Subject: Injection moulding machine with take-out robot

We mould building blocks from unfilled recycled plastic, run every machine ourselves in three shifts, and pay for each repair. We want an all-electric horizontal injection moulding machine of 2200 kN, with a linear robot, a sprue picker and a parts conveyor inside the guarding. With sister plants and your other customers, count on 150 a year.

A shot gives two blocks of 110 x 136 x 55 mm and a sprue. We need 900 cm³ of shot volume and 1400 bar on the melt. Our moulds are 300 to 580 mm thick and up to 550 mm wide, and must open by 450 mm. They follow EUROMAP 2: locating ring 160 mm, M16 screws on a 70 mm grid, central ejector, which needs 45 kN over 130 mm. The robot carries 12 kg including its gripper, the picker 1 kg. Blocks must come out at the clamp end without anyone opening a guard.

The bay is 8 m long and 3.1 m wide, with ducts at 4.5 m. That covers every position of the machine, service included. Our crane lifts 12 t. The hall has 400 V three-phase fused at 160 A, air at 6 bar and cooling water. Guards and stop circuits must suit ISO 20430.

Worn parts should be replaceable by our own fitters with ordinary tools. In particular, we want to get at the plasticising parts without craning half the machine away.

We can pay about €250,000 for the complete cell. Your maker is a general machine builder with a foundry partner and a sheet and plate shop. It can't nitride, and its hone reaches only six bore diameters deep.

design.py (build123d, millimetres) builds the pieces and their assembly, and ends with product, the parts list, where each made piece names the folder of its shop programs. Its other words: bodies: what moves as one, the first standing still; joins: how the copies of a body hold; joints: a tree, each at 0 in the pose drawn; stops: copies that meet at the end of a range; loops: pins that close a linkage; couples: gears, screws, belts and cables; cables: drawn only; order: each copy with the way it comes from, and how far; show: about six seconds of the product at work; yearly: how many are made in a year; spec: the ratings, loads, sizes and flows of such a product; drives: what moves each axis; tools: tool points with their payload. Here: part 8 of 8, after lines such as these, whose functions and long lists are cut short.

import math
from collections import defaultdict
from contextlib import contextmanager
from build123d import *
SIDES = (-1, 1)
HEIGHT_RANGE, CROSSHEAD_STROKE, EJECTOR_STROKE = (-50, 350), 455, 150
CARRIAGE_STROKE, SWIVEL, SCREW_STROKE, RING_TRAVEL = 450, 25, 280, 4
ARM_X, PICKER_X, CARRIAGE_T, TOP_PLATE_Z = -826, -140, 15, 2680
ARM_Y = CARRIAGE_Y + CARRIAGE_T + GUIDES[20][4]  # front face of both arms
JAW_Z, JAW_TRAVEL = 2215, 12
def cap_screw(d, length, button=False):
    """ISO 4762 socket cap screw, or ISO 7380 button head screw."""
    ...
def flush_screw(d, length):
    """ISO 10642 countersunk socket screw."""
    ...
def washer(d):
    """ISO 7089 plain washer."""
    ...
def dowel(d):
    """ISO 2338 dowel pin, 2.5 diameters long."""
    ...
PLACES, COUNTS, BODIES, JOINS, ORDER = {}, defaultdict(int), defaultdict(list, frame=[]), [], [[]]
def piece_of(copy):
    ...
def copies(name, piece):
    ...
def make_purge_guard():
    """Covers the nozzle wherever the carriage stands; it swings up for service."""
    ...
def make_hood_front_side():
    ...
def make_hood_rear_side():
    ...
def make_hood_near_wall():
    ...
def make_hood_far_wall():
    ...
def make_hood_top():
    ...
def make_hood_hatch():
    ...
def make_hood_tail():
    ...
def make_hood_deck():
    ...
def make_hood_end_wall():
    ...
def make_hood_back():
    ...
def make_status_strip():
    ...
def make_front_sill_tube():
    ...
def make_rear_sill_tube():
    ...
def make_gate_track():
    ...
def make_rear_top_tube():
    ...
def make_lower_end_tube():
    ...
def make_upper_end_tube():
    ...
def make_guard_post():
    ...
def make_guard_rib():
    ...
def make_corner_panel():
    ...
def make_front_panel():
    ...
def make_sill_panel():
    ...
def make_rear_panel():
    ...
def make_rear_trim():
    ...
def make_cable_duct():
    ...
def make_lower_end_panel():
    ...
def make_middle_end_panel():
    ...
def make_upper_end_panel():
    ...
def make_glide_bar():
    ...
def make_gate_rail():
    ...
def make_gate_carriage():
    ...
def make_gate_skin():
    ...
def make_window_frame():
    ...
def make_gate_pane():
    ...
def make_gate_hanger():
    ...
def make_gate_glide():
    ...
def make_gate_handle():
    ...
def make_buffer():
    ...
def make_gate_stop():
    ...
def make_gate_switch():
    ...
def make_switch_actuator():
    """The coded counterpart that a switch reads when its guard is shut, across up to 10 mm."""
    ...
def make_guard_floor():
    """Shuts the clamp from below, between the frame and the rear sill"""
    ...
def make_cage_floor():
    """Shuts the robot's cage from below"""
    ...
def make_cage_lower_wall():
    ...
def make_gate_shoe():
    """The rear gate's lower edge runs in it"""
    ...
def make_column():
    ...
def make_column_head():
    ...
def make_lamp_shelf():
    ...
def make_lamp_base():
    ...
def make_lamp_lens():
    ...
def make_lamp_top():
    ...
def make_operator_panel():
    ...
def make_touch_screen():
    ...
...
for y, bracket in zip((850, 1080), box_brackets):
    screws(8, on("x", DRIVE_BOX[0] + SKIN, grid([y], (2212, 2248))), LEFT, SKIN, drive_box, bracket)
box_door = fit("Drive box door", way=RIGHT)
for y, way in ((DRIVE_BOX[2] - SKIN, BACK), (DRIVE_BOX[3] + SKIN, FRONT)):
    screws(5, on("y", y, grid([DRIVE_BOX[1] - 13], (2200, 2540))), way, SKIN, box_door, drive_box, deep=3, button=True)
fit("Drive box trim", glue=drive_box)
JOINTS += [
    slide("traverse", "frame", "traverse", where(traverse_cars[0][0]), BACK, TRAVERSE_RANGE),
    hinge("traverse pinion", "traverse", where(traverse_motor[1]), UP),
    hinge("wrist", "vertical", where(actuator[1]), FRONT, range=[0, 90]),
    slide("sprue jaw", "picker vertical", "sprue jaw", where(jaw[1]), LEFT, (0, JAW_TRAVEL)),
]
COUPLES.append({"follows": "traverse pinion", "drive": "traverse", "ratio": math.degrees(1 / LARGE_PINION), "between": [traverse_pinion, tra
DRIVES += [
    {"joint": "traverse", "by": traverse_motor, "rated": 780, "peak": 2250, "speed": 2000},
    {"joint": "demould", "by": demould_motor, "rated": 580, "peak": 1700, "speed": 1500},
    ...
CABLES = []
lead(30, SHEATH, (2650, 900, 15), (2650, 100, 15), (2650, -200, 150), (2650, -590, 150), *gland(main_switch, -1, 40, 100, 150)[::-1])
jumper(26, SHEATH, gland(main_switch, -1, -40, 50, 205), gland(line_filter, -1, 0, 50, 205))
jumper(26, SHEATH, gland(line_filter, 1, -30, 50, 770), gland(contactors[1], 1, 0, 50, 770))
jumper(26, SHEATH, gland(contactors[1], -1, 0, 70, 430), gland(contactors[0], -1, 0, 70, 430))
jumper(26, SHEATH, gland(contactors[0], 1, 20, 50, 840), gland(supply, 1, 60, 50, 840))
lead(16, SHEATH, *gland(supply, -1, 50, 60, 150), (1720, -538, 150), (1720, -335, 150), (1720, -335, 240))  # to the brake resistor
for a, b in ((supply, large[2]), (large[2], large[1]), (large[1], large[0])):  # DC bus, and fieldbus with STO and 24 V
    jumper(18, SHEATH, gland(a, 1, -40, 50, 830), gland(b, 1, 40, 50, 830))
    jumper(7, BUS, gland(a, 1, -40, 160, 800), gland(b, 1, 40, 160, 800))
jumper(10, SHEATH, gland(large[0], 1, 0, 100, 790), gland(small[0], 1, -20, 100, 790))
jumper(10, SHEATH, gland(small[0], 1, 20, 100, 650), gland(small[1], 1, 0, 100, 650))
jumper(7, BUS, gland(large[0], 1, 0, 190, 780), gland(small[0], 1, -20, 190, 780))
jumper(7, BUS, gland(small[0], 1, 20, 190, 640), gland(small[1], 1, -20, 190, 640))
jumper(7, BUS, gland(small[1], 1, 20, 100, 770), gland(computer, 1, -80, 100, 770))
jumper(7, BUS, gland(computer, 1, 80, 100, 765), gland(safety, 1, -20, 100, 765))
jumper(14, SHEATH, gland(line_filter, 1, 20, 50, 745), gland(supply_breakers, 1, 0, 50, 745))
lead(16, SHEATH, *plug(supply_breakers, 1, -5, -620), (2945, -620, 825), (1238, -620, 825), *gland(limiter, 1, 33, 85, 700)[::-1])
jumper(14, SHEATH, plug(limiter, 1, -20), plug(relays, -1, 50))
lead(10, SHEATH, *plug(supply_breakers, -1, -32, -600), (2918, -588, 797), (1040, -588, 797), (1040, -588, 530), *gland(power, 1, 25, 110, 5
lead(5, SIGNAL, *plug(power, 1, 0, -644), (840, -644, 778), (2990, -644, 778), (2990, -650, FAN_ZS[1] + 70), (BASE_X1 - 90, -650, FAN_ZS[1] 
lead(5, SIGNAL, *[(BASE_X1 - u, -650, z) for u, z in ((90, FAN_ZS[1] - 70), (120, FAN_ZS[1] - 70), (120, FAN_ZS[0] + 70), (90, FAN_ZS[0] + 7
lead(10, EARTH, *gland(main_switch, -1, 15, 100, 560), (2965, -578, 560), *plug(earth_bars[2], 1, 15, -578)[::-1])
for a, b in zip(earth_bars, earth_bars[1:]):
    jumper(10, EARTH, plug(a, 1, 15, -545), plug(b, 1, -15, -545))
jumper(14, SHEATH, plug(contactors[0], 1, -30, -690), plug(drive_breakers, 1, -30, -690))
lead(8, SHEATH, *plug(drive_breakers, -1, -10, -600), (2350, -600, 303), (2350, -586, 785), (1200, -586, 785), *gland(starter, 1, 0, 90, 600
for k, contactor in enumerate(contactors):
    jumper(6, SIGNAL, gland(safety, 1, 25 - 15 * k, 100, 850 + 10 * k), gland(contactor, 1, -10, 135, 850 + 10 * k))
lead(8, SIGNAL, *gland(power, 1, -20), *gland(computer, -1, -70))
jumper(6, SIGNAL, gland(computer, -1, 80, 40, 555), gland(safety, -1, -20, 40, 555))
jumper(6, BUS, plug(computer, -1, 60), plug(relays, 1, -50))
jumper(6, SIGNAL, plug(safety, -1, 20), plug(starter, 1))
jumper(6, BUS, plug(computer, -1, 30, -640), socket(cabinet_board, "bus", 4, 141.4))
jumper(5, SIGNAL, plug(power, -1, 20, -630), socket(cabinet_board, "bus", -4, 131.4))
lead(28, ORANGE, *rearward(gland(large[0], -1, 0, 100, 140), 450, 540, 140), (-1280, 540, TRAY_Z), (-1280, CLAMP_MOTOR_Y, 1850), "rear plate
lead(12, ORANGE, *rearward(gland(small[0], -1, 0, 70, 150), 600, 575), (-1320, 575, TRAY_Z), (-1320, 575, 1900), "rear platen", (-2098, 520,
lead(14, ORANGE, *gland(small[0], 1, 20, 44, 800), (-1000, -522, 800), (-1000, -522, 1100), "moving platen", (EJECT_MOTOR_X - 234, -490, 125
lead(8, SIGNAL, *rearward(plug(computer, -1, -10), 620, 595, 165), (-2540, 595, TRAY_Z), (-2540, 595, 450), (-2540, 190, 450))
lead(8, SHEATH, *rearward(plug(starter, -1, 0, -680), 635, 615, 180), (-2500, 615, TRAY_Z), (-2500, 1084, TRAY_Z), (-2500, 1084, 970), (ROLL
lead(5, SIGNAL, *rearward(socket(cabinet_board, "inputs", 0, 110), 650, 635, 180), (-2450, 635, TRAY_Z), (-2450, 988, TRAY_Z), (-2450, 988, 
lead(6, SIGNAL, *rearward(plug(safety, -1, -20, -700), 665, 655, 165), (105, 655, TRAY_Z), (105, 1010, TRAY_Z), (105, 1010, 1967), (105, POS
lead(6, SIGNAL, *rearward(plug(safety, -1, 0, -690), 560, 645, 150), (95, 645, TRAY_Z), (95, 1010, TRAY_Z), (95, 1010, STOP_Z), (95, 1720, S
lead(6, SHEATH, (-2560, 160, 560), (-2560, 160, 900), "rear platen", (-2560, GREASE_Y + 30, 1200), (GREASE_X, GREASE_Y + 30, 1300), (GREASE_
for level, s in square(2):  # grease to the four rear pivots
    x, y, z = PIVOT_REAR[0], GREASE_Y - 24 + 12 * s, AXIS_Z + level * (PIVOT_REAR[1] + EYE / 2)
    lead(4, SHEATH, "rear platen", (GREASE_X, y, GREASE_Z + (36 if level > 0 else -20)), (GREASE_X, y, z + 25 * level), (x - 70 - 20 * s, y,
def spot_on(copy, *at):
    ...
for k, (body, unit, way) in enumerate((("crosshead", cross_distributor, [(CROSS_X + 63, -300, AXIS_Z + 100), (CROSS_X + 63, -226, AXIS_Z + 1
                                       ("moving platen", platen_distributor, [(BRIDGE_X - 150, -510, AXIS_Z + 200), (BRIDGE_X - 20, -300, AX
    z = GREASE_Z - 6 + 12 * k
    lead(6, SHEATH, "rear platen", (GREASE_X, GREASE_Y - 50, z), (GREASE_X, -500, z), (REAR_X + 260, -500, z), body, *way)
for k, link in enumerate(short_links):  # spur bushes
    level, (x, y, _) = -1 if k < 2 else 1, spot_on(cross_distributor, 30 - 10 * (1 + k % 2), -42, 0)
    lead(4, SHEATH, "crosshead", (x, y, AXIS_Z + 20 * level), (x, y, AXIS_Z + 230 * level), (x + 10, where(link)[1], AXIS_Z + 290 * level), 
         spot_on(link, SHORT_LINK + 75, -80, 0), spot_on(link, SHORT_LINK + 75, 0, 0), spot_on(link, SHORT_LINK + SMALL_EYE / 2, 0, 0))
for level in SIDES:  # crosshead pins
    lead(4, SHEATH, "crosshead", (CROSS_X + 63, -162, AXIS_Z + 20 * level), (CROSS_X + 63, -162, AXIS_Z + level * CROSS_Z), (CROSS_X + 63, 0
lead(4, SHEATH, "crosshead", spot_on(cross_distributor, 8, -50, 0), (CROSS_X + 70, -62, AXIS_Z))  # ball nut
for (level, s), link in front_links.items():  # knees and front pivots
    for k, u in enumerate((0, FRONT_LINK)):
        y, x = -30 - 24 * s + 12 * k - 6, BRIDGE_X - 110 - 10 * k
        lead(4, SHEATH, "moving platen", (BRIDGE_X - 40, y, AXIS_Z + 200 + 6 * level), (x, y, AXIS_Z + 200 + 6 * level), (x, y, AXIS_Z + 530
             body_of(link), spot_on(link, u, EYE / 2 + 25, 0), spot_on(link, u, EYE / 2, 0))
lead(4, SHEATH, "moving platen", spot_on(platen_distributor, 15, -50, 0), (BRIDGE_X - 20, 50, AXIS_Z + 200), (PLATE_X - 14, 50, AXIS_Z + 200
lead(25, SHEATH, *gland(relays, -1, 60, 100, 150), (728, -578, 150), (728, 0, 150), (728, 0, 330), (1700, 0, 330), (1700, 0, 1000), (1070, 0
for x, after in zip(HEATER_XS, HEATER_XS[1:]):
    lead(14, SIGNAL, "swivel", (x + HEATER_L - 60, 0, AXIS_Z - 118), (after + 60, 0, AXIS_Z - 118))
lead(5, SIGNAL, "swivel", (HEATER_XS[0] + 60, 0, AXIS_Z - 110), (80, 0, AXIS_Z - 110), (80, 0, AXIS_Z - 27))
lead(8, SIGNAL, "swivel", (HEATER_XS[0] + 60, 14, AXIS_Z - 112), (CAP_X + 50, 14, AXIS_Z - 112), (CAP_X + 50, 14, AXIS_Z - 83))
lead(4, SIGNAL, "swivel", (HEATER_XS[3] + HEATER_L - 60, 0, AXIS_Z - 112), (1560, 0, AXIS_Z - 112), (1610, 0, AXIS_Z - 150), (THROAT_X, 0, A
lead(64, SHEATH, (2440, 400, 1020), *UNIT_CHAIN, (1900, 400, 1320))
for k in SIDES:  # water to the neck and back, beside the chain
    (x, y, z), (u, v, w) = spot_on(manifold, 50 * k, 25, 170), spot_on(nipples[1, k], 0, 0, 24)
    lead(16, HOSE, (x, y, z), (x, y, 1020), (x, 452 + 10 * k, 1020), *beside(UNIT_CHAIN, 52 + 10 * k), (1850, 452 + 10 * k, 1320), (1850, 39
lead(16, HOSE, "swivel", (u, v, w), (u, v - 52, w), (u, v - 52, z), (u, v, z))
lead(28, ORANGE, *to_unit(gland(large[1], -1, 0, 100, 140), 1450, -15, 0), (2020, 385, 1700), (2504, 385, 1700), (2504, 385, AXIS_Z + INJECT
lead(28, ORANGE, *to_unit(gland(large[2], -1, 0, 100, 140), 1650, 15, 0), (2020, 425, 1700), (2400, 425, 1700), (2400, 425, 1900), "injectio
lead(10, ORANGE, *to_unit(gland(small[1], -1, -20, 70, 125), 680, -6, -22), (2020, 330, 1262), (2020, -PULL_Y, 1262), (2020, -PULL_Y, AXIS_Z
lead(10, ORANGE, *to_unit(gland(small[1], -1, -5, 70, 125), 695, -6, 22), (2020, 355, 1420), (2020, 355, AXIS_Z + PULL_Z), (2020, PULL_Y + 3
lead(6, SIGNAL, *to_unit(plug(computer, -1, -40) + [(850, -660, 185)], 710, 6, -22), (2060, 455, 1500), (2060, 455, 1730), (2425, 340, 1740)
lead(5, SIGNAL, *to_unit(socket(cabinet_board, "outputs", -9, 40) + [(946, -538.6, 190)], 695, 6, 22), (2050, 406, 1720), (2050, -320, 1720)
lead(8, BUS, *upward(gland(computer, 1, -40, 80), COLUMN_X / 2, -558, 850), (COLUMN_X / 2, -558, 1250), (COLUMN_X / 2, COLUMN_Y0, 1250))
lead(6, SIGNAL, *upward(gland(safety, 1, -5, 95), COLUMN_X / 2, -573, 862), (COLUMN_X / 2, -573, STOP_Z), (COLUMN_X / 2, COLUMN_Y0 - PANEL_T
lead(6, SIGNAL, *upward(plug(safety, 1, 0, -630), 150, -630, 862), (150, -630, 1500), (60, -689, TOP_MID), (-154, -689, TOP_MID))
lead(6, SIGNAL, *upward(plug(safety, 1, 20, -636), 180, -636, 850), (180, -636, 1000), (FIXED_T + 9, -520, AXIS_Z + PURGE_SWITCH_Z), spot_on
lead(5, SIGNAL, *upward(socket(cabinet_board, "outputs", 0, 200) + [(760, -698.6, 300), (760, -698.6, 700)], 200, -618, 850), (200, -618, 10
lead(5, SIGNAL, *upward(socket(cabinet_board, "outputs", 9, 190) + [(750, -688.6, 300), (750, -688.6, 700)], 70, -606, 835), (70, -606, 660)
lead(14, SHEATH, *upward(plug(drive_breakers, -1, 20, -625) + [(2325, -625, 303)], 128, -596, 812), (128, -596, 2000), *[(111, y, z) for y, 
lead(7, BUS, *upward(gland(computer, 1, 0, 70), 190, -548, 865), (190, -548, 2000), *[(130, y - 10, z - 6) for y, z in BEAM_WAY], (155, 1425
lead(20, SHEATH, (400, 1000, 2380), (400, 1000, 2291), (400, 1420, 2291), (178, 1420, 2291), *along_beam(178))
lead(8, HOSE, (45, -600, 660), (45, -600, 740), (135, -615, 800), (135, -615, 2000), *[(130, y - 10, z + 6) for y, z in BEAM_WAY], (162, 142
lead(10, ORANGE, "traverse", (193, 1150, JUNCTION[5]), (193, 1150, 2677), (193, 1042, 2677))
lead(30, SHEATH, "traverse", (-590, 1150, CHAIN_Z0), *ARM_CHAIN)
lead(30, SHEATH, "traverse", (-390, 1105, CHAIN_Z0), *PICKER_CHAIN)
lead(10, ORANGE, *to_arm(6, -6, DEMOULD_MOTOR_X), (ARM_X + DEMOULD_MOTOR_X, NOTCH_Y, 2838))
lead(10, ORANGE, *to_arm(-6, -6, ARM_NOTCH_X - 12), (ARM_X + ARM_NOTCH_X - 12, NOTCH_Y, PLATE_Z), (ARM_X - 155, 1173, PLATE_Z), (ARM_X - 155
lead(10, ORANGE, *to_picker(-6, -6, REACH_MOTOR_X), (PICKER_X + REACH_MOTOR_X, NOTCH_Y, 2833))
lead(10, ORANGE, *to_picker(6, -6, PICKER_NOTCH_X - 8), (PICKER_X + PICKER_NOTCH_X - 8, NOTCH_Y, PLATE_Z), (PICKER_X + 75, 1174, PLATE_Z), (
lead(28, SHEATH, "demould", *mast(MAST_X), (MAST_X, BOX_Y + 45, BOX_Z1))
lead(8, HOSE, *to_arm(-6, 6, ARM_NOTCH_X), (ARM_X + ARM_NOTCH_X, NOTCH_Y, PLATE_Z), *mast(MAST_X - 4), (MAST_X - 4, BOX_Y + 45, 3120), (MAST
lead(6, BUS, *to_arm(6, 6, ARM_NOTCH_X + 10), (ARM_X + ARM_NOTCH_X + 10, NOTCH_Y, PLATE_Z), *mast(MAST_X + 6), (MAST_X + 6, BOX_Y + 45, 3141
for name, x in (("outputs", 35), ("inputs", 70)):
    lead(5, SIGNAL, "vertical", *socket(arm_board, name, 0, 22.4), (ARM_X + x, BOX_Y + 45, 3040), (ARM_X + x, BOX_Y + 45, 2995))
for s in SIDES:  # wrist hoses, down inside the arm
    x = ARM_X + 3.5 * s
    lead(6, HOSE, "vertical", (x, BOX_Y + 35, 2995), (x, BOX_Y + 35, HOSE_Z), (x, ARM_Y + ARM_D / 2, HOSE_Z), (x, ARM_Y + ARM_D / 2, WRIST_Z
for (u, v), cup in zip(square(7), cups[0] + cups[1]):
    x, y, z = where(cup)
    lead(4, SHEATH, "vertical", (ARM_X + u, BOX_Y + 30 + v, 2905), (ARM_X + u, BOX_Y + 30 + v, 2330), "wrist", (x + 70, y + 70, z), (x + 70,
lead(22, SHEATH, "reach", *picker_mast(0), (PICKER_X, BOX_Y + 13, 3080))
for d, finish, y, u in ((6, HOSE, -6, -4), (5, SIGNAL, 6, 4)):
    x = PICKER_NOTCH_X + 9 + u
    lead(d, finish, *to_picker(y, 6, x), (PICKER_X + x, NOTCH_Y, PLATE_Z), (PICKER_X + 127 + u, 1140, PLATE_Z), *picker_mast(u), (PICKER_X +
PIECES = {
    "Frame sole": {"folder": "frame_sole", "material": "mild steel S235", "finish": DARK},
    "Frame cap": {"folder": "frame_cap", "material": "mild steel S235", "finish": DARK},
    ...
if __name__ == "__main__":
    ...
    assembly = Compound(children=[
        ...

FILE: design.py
        *copies("Gate switch", make_gate_switch()),  # Gate switch
        *copies("Purge guard", make_purge_guard()),  # Purge guard
        *copies("Switch actuator", make_switch_actuator()),  # Switch actuator
        *copies("Hood front side", make_hood_front_side()),  # Hood front side
        *copies("Hood near wall", make_hood_near_wall()),  # Hood near wall
        *copies("Hood rear side", make_hood_rear_side()),  # Hood rear side
        *copies("Hood far wall", make_hood_far_wall()),  # Hood far wall
        *copies("Hood end wall", make_hood_end_wall()),  # Hood end wall
        *copies("Hood back", make_hood_back()),  # Hood back
        *copies("Hood tail", make_hood_tail()),  # Hood tail
        *copies("Hood top", make_hood_top()),  # Hood top
        *copies("Hood deck", make_hood_deck()),  # Hood deck
        *copies("Hood hatch", make_hood_hatch()),  # Hood hatch
        *copies("Status strip", make_status_strip()),  # Status strip
        *copies("Front sill tube", make_front_sill_tube()),  # Front sill tube
        *copies("Rear sill tube", make_rear_sill_tube()),  # Rear sill tube
        *copies("Lower end tube", make_lower_end_tube()),  # Lower end tube
        *copies("Guard rib", make_guard_rib()),  # Guard rib
        *copies("Guard post", make_guard_post()),  # Guard post
        *copies("Gate track", make_gate_track()),  # Gate track
        *copies("Rear top tube", make_rear_top_tube()),  # Rear top tube
        *copies("Upper end tube", make_upper_end_tube()),  # Upper end tube
        *copies("Guard floor", make_guard_floor()),  # Guard floor
        *copies("Lower end panel", make_lower_end_panel()),  # Lower end panel
        *copies("Middle end panel", make_middle_end_panel()),  # Middle end panel
        *copies("Upper end panel", make_upper_end_panel()),  # Upper end panel
        *copies("Corner panel", make_corner_panel()),  # Corner panel
        *copies("Sill panel", make_sill_panel()),  # Sill panel
        *copies("Front panel", make_front_panel()),  # Front panel
        *copies("Rear panel", make_rear_panel()),  # Rear panel
        *copies("Rear trim", make_rear_trim()),  # Rear trim
        *copies("Cable duct", make_cable_duct()),  # Cable duct
        *copies("Glide bar", make_glide_bar()),  # Glide bar
        *copies("Gate rail", make_gate_rail()),  # Gate rail
        *copies("Gate carriage", make_gate_carriage()),  # Gate carriage
        *copies("Gate stop", make_gate_stop()),  # Gate stop
        *copies("Buffer", make_buffer()),  # Buffer
        *copies("Gate skin", make_gate_skin()),  # Gate skin
        *copies("Gate hanger", make_gate_hanger()),  # Gate hanger
        *copies("Window frame", make_window_frame()),  # Window frame
        *copies("Gate pane", make_gate_pane()),  # Gate pane
        *copies("Gate handle", make_gate_handle()),  # Gate handle
        *copies("Gate glide", make_gate_glide()),  # Gate glide
        *copies("Grease pump", make_grease_pump()),  # Grease pump
        *copies("Pump guard", make_pump_guard()),  # Pump guard
        *copies("Cage post", make_cage_post()),  # Cage post
        *copies("Cage foot", make_cage_foot()),  # Cage foot
        *copies("Cage side tube", make_cage_side_tube()),  # Cage side tube
        *copies("Cage long tube", make_cage_long_tube()),  # Cage long tube
        *copies("Cage floor", make_cage_floor()),  # Cage floor
        *copies("Cage lower wall", make_cage_lower_wall()),  # Cage lower wall
        *copies("Drum motor shaft", make_drum_motor_shaft()),  # Drum motor shaft
        *copies("Drum motor shell", make_drum_motor_shell()),  # Drum motor shell
        *copies("Idler shaft", make_idler_shaft()),  # Idler shaft
        *copies("Idler shell", make_idler_shell()),  # Idler shell
        *copies("Conveyor bed", make_conveyor_bed()),  # Conveyor bed
        *copies("Conveyor belt", make_conveyor_belt()),  # Conveyor belt
        *copies("Conveyor side", make_conveyor_side()),  # Conveyor side
        *copies("Tunnel post", make_tunnel_post()),  # Tunnel post
        *copies("Tunnel rail", make_tunnel_rail()),  # Tunnel rail
        *copies("Tunnel cross bar", make_tunnel_cross_bar()),  # Tunnel cross bar
        *copies("Tunnel side pane", make_tunnel_side_pane()),  # Tunnel side pane
        *copies("Tunnel roof pane", make_tunnel_roof_pane()),  # Tunnel roof pane
        *copies("Catch box", make_catch_box()),  # Catch box
        *copies("Light barrier", make_light_barrier()),  # Light barrier
        *copies("Cage left wall", make_cage_left_wall()),  # Cage left wall
        *copies("Cage right wall", make_cage_right_wall()),  # Cage right wall
        *copies("Cage side band", make_cage_side_band()),  # Cage side band
        *copies("Cage rear band", make_cage_rear_band()),  # Cage rear band
        *copies("Stop collar", make_stop_collar()),  # Stop collar
        *copies("Stop button", make_stop_button()),  # Stop button
        *copies("Rear gate rail", make_rear_gate_rail()),  # Rear gate rail
        *copies("Rear gate carriage", make_rear_gate_carriage()),  # Rear gate carriage
        *copies("Rear gate", make_rear_gate()),  # Rear gate
        *copies("Rear gate pane", make_rear_gate_pane()),  # Rear gate pane
        *copies("Gate shoe", make_gate_shoe()),  # Gate shoe
        *copies("Cabinet floor", make_cabinet_floor()),  # Cabinet floor
        *copies("Cabinet left end", make_cabinet_left_end()),  # Cabinet left end
        *copies("Cabinet partition", make_cabinet_partition()),  # Cabinet partition
        *copies("Cabinet right end", make_cabinet_right_end()),  # Cabinet right end
        *copies("Cabinet roof", make_cabinet_roof()),  # Cabinet roof
        *copies("Door hinge", make_door_hinge()),  # Door hinge
        *copies("Narrow door", make_narrow_door()),  # Narrow door
        *copies("Cabinet door", make_cabinet_door()),  # Cabinet door
        *copies("Door lock", make_door_lock()),  # Door lock
        *copies("Cabinet caster", make_cabinet_caster()),  # Cabinet caster
        *copies("Air unit", make_air_unit()),  # Air unit
        *copies("Mounting plate", make_mounting_plate()),  # Mounting plate
        *copies("Large drive", make_large_drive()),  # Large drive
        *copies("Small drive", make_small_drive()),  # Small drive
        *copies("Control computer", make_control_computer()),  # Control computer
        *copies("Safety controller", make_safety_controller()),  # Safety controller
        *copies("Power supply", make_power_supply()),  # Power supply
        *copies("Heater relays", make_heater_relays()),  # Heater relays
        *copies("Motor starter", make_motor_starter()),  # Motor starter
        *copies("Temperature limiter", make_temperature_limiter()),  # Temperature limiter
        *copies("Earth bar", make_earth_bar()),  # Earth bar
        *copies("Board spacer", make_board_spacer()),  # Board spacer
        *copies("IO board", make_io_board()),  # IO board
        *copies("Supply module", make_supply_module()),  # Supply module
        *copies("Safety contactor", make_safety_contactor()),  # Safety contactor
        *copies("Line filter", make_line_filter()),  # Line filter
        *copies("Main switch", make_main_switch()),  # Main switch
        *copies("Breaker block", make_breaker_block()),  # Breaker block
        *copies("Filter fan", make_filter_fan()),  # Filter fan
        *copies("Main switch plate", make_main_switch_plate()),  # Main switch plate
        *copies("Main switch handle", make_main_switch_handle()),  # Main switch handle
        *copies("Top tread", make_top_tread()),  # Top tread
        *copies("Rear cover", make_rear_cover()),  # Rear cover
        *copies("Rear cover end", make_rear_cover_end()),  # Rear cover end
        *copies("Water manifold", make_water_manifold()),  # Water manifold
        *copies("Column", make_column()),  # Column
        *copies("Column head", make_column_head()),  # Column head
        *copies("Lamp shelf", make_lamp_shelf()),  # Lamp shelf
        *copies("Lamp base", make_lamp_base()),  # Lamp base
        *copies("Lamp lens", make_lamp_lens()),  # Lamp lens
        *copies("Lamp top", make_lamp_top()),  # Lamp top
        *copies("Operator panel", make_operator_panel()),  # Operator panel
        *copies("Touch screen", make_touch_screen()),  # Touch screen
        *copies("Panel knob", make_panel_knob()),  # Panel knob
        *copies("Pedestal plate", make_pedestal_plate()),  # Pedestal plate
        *copies("Pedestal", make_pedestal()),  # Pedestal
        *copies("Beam", make_beam()),  # Beam
        *copies("High rail tube", make_high_rail_tube()),  # High rail tube
        *copies("Low rail bar", make_low_rail_bar()),  # Low rail bar
        *copies("Beam end", make_beam_end()),  # Beam end
        *copies("Drive box bracket", make_drive_box_bracket()),  # Drive box bracket
        *copies("Traverse rail", make_traverse_rail()),  # Traverse rail
        *copies("Traverse carriage", make_traverse_carriage()),  # Traverse carriage
        *copies("Traverse rack", make_traverse_rack()),  # Traverse rack
        *copies("Saddle spacer", make_saddle_spacer()),  # Saddle spacer
        *copies("Traverse saddle", make_traverse_saddle()),  # Traverse saddle
        *copies("Boom root", make_boom_root()),  # Boom root
        *copies("Boom gusset", make_boom_gusset()),  # Boom gusset
        *copies("Boom", make_boom()),  # Boom
        *copies("Boom end", make_boom_end()),  # Boom end
        *copies("Traverse motor case", make_traverse_motor_case()),  # Traverse motor case
        *copies("Traverse motor shaft", make_traverse_motor_shaft()),  # Traverse motor shaft
        *copies("Traverse pinion", make_traverse_pinion()),  # Traverse pinion
        *copies("Pinion washer", make_pinion_washer()),  # Pinion washer
        *copies("Junction box", make_junction_box()),  # Junction box
        *copies("Boom rail", make_boom_rail()),  # Boom rail
        *copies("Boom carriage", make_boom_carriage()),  # Boom carriage
        *copies("Boom rack", make_boom_rack()),  # Boom rack
        *copies("Arm", make_arm()),  # Arm
        *copies("Arm cap", make_arm_cap()),  # Arm cap
        *copies("Arm foot", make_arm_foot()),  # Arm foot
        *copies("Arm rail", make_arm_rail()),  # Arm rail
        *copies("Arm carriage", make_arm_carriage()),  # Arm carriage
        *copies("Lift rack", make_lift_rack()),  # Lift rack
        *copies("Arm buffer", make_arm_buffer()),  # Arm buffer
        *copies("Arm carriage plate", make_arm_carriage_plate()),  # Arm carriage plate
        *copies("Arm top plate", make_arm_top_plate()),  # Arm top plate
        *copies("Demould motor case", make_demould_motor_case()),  # Demould motor case
        *copies("Demould motor shaft", make_demould_motor_shaft()),  # Demould motor shaft
        *copies("Boom pinion", make_boom_pinion()),  # Boom pinion
        *copies("Lift motor case", make_lift_motor_case()),  # Lift motor case
        *copies("Lift motor shaft", make_lift_motor_shaft()),  # Lift motor shaft
        *copies("Lift pinion", make_lift_pinion()),  # Lift pinion
        *copies("Picker arm", make_picker_arm()),  # Picker arm
        *copies("Picker cap", make_picker_cap()),  # Picker cap
        *copies("Picker foot", make_picker_foot()),  # Picker foot
        *copies("Jaw stem", make_jaw_stem()),  # Jaw stem
        *copies("Picker rail", make_picker_rail()),  # Picker rail
        *copies("Picker carriage", make_picker_carriage()),  # Picker carriage
        *copies("Picker rack", make_picker_rack()),  # Picker rack
        *copies("Picker carriage plate", make_picker_carriage_plate()),  # Picker carriage plate
        *copies("Picker top plate", make_picker_top_plate()),  # Picker top plate
        *copies("Reach motor case", make_reach_motor_case()),  # Reach motor case
        *copies("Reach motor shaft", make_reach_motor_shaft()),  # Reach motor shaft
        *copies("Picker motor case", make_picker_motor_case()),  # Picker motor case
        *copies("Picker motor shaft", make_picker_motor_shaft()),  # Picker motor shaft
        *copies("Picker pinion", make_picker_pinion()),  # Picker pinion
        *copies("Wrist housing", make_wrist_housing()),  # Wrist housing
        *copies("Wrist actuator", make_wrist_actuator()),  # Wrist actuator
        *copies("Wrist flange", make_wrist_flange()),  # Wrist flange
        *copies("Wrist cover", make_wrist_cover()),  # Wrist cover
        *copies("Wrist ring", make_wrist_ring()),  # Wrist ring
        *copies("Tool lever", make_tool_lever()),  # Tool lever
        *copies("Tool flange", make_tool_flange()),  # Tool flange
        *copies("Gripper plate", make_gripper_plate()),  # Gripper plate
        *copies("Gripper bar", make_gripper_bar()),  # Gripper bar
        *copies("Cup plate", make_cup_plate()),  # Cup plate
        *copies("Suction cup", make_suction_cup()),  # Suction cup
        *copies("Moulded block", make_moulded_block()),  # Moulded block
        *copies("Valve box", make_valve_box()),  # Valve box
        *copies("Valve terminal", make_valve_terminal()),  # Valve terminal
        *copies("Valve box lid", make_valve_box_lid()),  # Valve box lid
        *copies("Sprue gripper", make_sprue_gripper()),  # Sprue gripper
        *copies("Sprue jaw", make_sprue_jaw()),  # Sprue jaw
        *copies("Arm cover", make_arm_cover()),  # Arm cover
        *copies("Arm cover band", make_arm_cover_band()),  # Arm cover band
        *copies("Picker cover", make_picker_cover()),  # Picker cover
        *copies("Saddle cover", make_saddle_cover()),  # Saddle cover
        *copies("Saddle band", make_saddle_band()),  # Saddle band
        *copies("Drive box", make_drive_box()),  # Drive box
        *copies("Robot drives", make_robot_drives()),  # Robot drives
        *copies("Drive box door", make_drive_box_door()),  # Drive box door
        *copies("Drive box trim", make_drive_box_trim()),  # Drive box trim
        *copies("Button screw M4x10", cap_screw(4, 10, button=True)),  # Button screw M4x10
        *copies("Button screw M5x6", cap_screw(5, 6, button=True)),  # Button screw M5x6
        *copies("Button screw M5x12", cap_screw(5, 12, button=True)),  # Button screw M5x12
        *copies("Button screw M6x12", cap_screw(6, 12, button=True)),  # Button screw M6x12
        *copies("Button screw M8x16", cap_screw(8, 16, button=True)),  # Button screw M8x16
        *copies("Dowel 8x20", dowel(8)),  # Dowel 8x20
        *copies("Dowel 16x40", dowel(16)),  # Dowel 16x40
        *copies("Flush screw M5x20", flush_screw(5, 20)),  # Flush screw M5x20
        *copies("Flush screw M6x40", flush_screw(6, 40)),  # Flush screw M6x40
        *copies("Flush screw M12x50", flush_screw(12, 50)),  # Flush screw M12x50
        *copies("Screw M3x16", cap_screw(3, 16)),  # Screw M3x16
        *copies("Screw M4x16", cap_screw(4, 16)),  # Screw M4x16
        *copies("Screw M5x8", cap_screw(5, 8)),  # Screw M5x8
        *copies("Screw M5x16", cap_screw(5, 16)),  # Screw M5x16
        *copies("Screw M5x20", cap_screw(5, 20)),  # Screw M5x20
        *copies("Screw M6x20", cap_screw(6, 20)),  # Screw M6x20
        *copies("Screw M6x25", cap_screw(6, 25)),  # Screw M6x25
        *copies("Screw M6x50", cap_screw(6, 50)),  # Screw M6x50
        *copies("Screw M6x90", cap_screw(6, 90)),  # Screw M6x90
        *copies("Screw M8x20", cap_screw(8, 20)),  # Screw M8x20
        *copies("Screw M8x30", cap_screw(8, 30)),  # Screw M8x30
        *copies("Screw M8x65", cap_screw(8, 65)),  # Screw M8x65
        *copies("Screw M8x120", cap_screw(8, 120)),  # Screw M8x120
        *copies("Screw M10x20", cap_screw(10, 20)),  # Screw M10x20
        *copies("Screw M10x40", cap_screw(10, 40)),  # Screw M10x40
        *copies("Screw M10x50", cap_screw(10, 50)),  # Screw M10x50
        *copies("Screw M10x80", cap_screw(10, 80)),  # Screw M10x80
        *copies("Screw M12x45", cap_screw(12, 45)),  # Screw M12x45
        *copies("Screw M12x100", cap_screw(12, 100)),  # Screw M12x100
        *copies("Screw M12x150", cap_screw(12, 150)),  # Screw M12x150
        *copies("Screw M16x45", cap_screw(16, 45)),  # Screw M16x45
        *copies("Screw M16x55", cap_screw(16, 55)),  # Screw M16x55
        *copies("Screw M16x80", cap_screw(16, 80)),  # Screw M16x80
        *copies("Screw M16x110", cap_screw(16, 110)),  # Screw M16x110
        *copies("Screw M20x55", cap_screw(20, 55)),  # Screw M20x55
        *copies("Screw M20x80", cap_screw(20, 80)),  # Screw M20x80
        *copies("Screw M20x180", cap_screw(20, 180)),  # Screw M20x180
        *copies("Screw M24x160", cap_screw(24, 160)),  # Screw M24x160
        *copies("Washer M16", washer(16)),  # Washer M16
    ])

product = {
    "name": "All-electric injection moulding machine 2200 kN with linear robot and sprue picker",
    "yearly": 150,
    "pieces": PIECES,

    "bodies": dict(BODIES),
    "joins": JOINS,
    "joints": JOINTS,
    "couples": COUPLES,
    "loops": LOOPS,
    "stops": STOPS,
    "drives": DRIVES,
    "order": ORDER[0],
    # Supply rails, and what hangs on them:
    #   400 V 160 A: mains, fused main switch, line filter. From the filter through the supply breakers: power supply (6 A), and temperature limiter and heater relays (40 A; six
    #     zones with thermocouples, black conduit; the nozzle and cap heaters lie between a phase and neutral, 230 V). Earth: a bar on each mounting plate, and a core in each motor cable.
    #     Through both safety contactors: supply module, and through the drive breakers the robot drives (40 A) and the motor starter of the conveyor drum (6 A).
    #   650 V DC 125 A: supply module, brake resistor (in the base), all drives. Each motor has one hybrid cable for power, brake and absolute encoder.
    #     Large drives (220 A peak, 4 x 35 mm2): clamp, injection, metering. Small drives (45 A peak): ejector and mould height; both nozzle cylinders.
    #     Robot drives (18 A peak): traverse, demould, lift, reach and picker, through the multi-core cable and the junction box.
    #   24 V 20 A: power supply, control computer (operator panel, load cell, grease pump), safety controller, the fans of the drives, both filter fans, and two
    #     I/O boards on the RS-485 bus: in the cabinet for lamp, status strip, air valve and light barrier; on the arm for wrist valve, ejectors and vacuum switches.
    #   Stop circuit, two channels: both stop buttons, the switches of both gates and of the purge guard, safety controller, STO of all drives (with the fieldbus) and both contactor coils.
    #   Air 6 bar: service unit, junction box (sprue jaw), valve terminal (wrist and suction cups).
    #   Water: manifold, the two ways in the feed housing's neck (held at 50 C by the throat's thermocouple), and four free circuits for the mould.
    #   Grease: pump, distributor on the rear platen (rear pivots), from there those on the crosshead (its pins, spur bushes, ball nut) and on the moving platen (knees, front pivots, ejector nut).
    "cables": CABLES,
    "tools": [{"on": tool_flange, "at": list((TOOL * Pos(-10, 0, 0)).position), "payload_kg": 12}, {"on": jaw[0], "at": [PICKER_X, ARM_Y + 30, JAW_Z - 80], "payload_kg": 1}],
    "show": [
        {"move": {"mould height": 0, "injection": SCREW_STROKE, "metering": -1080, "traverse": -1290, "vertical": 60, "picker vertical": 60}, "seconds": 1.2},
        {"move": {"injection": 0}, "seconds": 0.5},
        {"move": {"clamp": -CROSSHEAD_STROKE, "mould height": 0, "demould": 150, "reach": -120}, "seconds": 0.9},
        {"move": {"vertical": -640, "picker vertical": -640}, "seconds": 0.6},
        {"move": {"ejector": EJECTOR_STROKE, "demould": 110, "sprue jaw": JAW_TRAVEL}, "seconds": 0.4},
        {"move": {"ejector": 0, "demould": 150}, "seconds": 0.3},
        {"move": {"vertical": 60, "picker vertical": 60}, "seconds": 0.6},
        {"move": {"traverse": 100, "clamp": 0, "mould height": 0, "nozzle carriage": 300}, "seconds": 1.0},
        {"move": {"vertical": -700, "wrist": 90, "sprue jaw": 0, "conveyor": 360}, "seconds": 0.8},
    ],
    "spec": {"grams": 10400000, "volts": 400,
             "hot": {copy: 250 for copy in PLACES if piece_of(copy) in ("Heater band", "Cap heater", "Nozzle heater")},
             "flows": [{"of": "water", "bar": 6, "in": list(spot_on(nipples[k, k], 0, 0, 20)), "out": list(spot_on(nipples[-k, k], 0, 0, 20)), "bore": 8} for k in SIDES]},
}
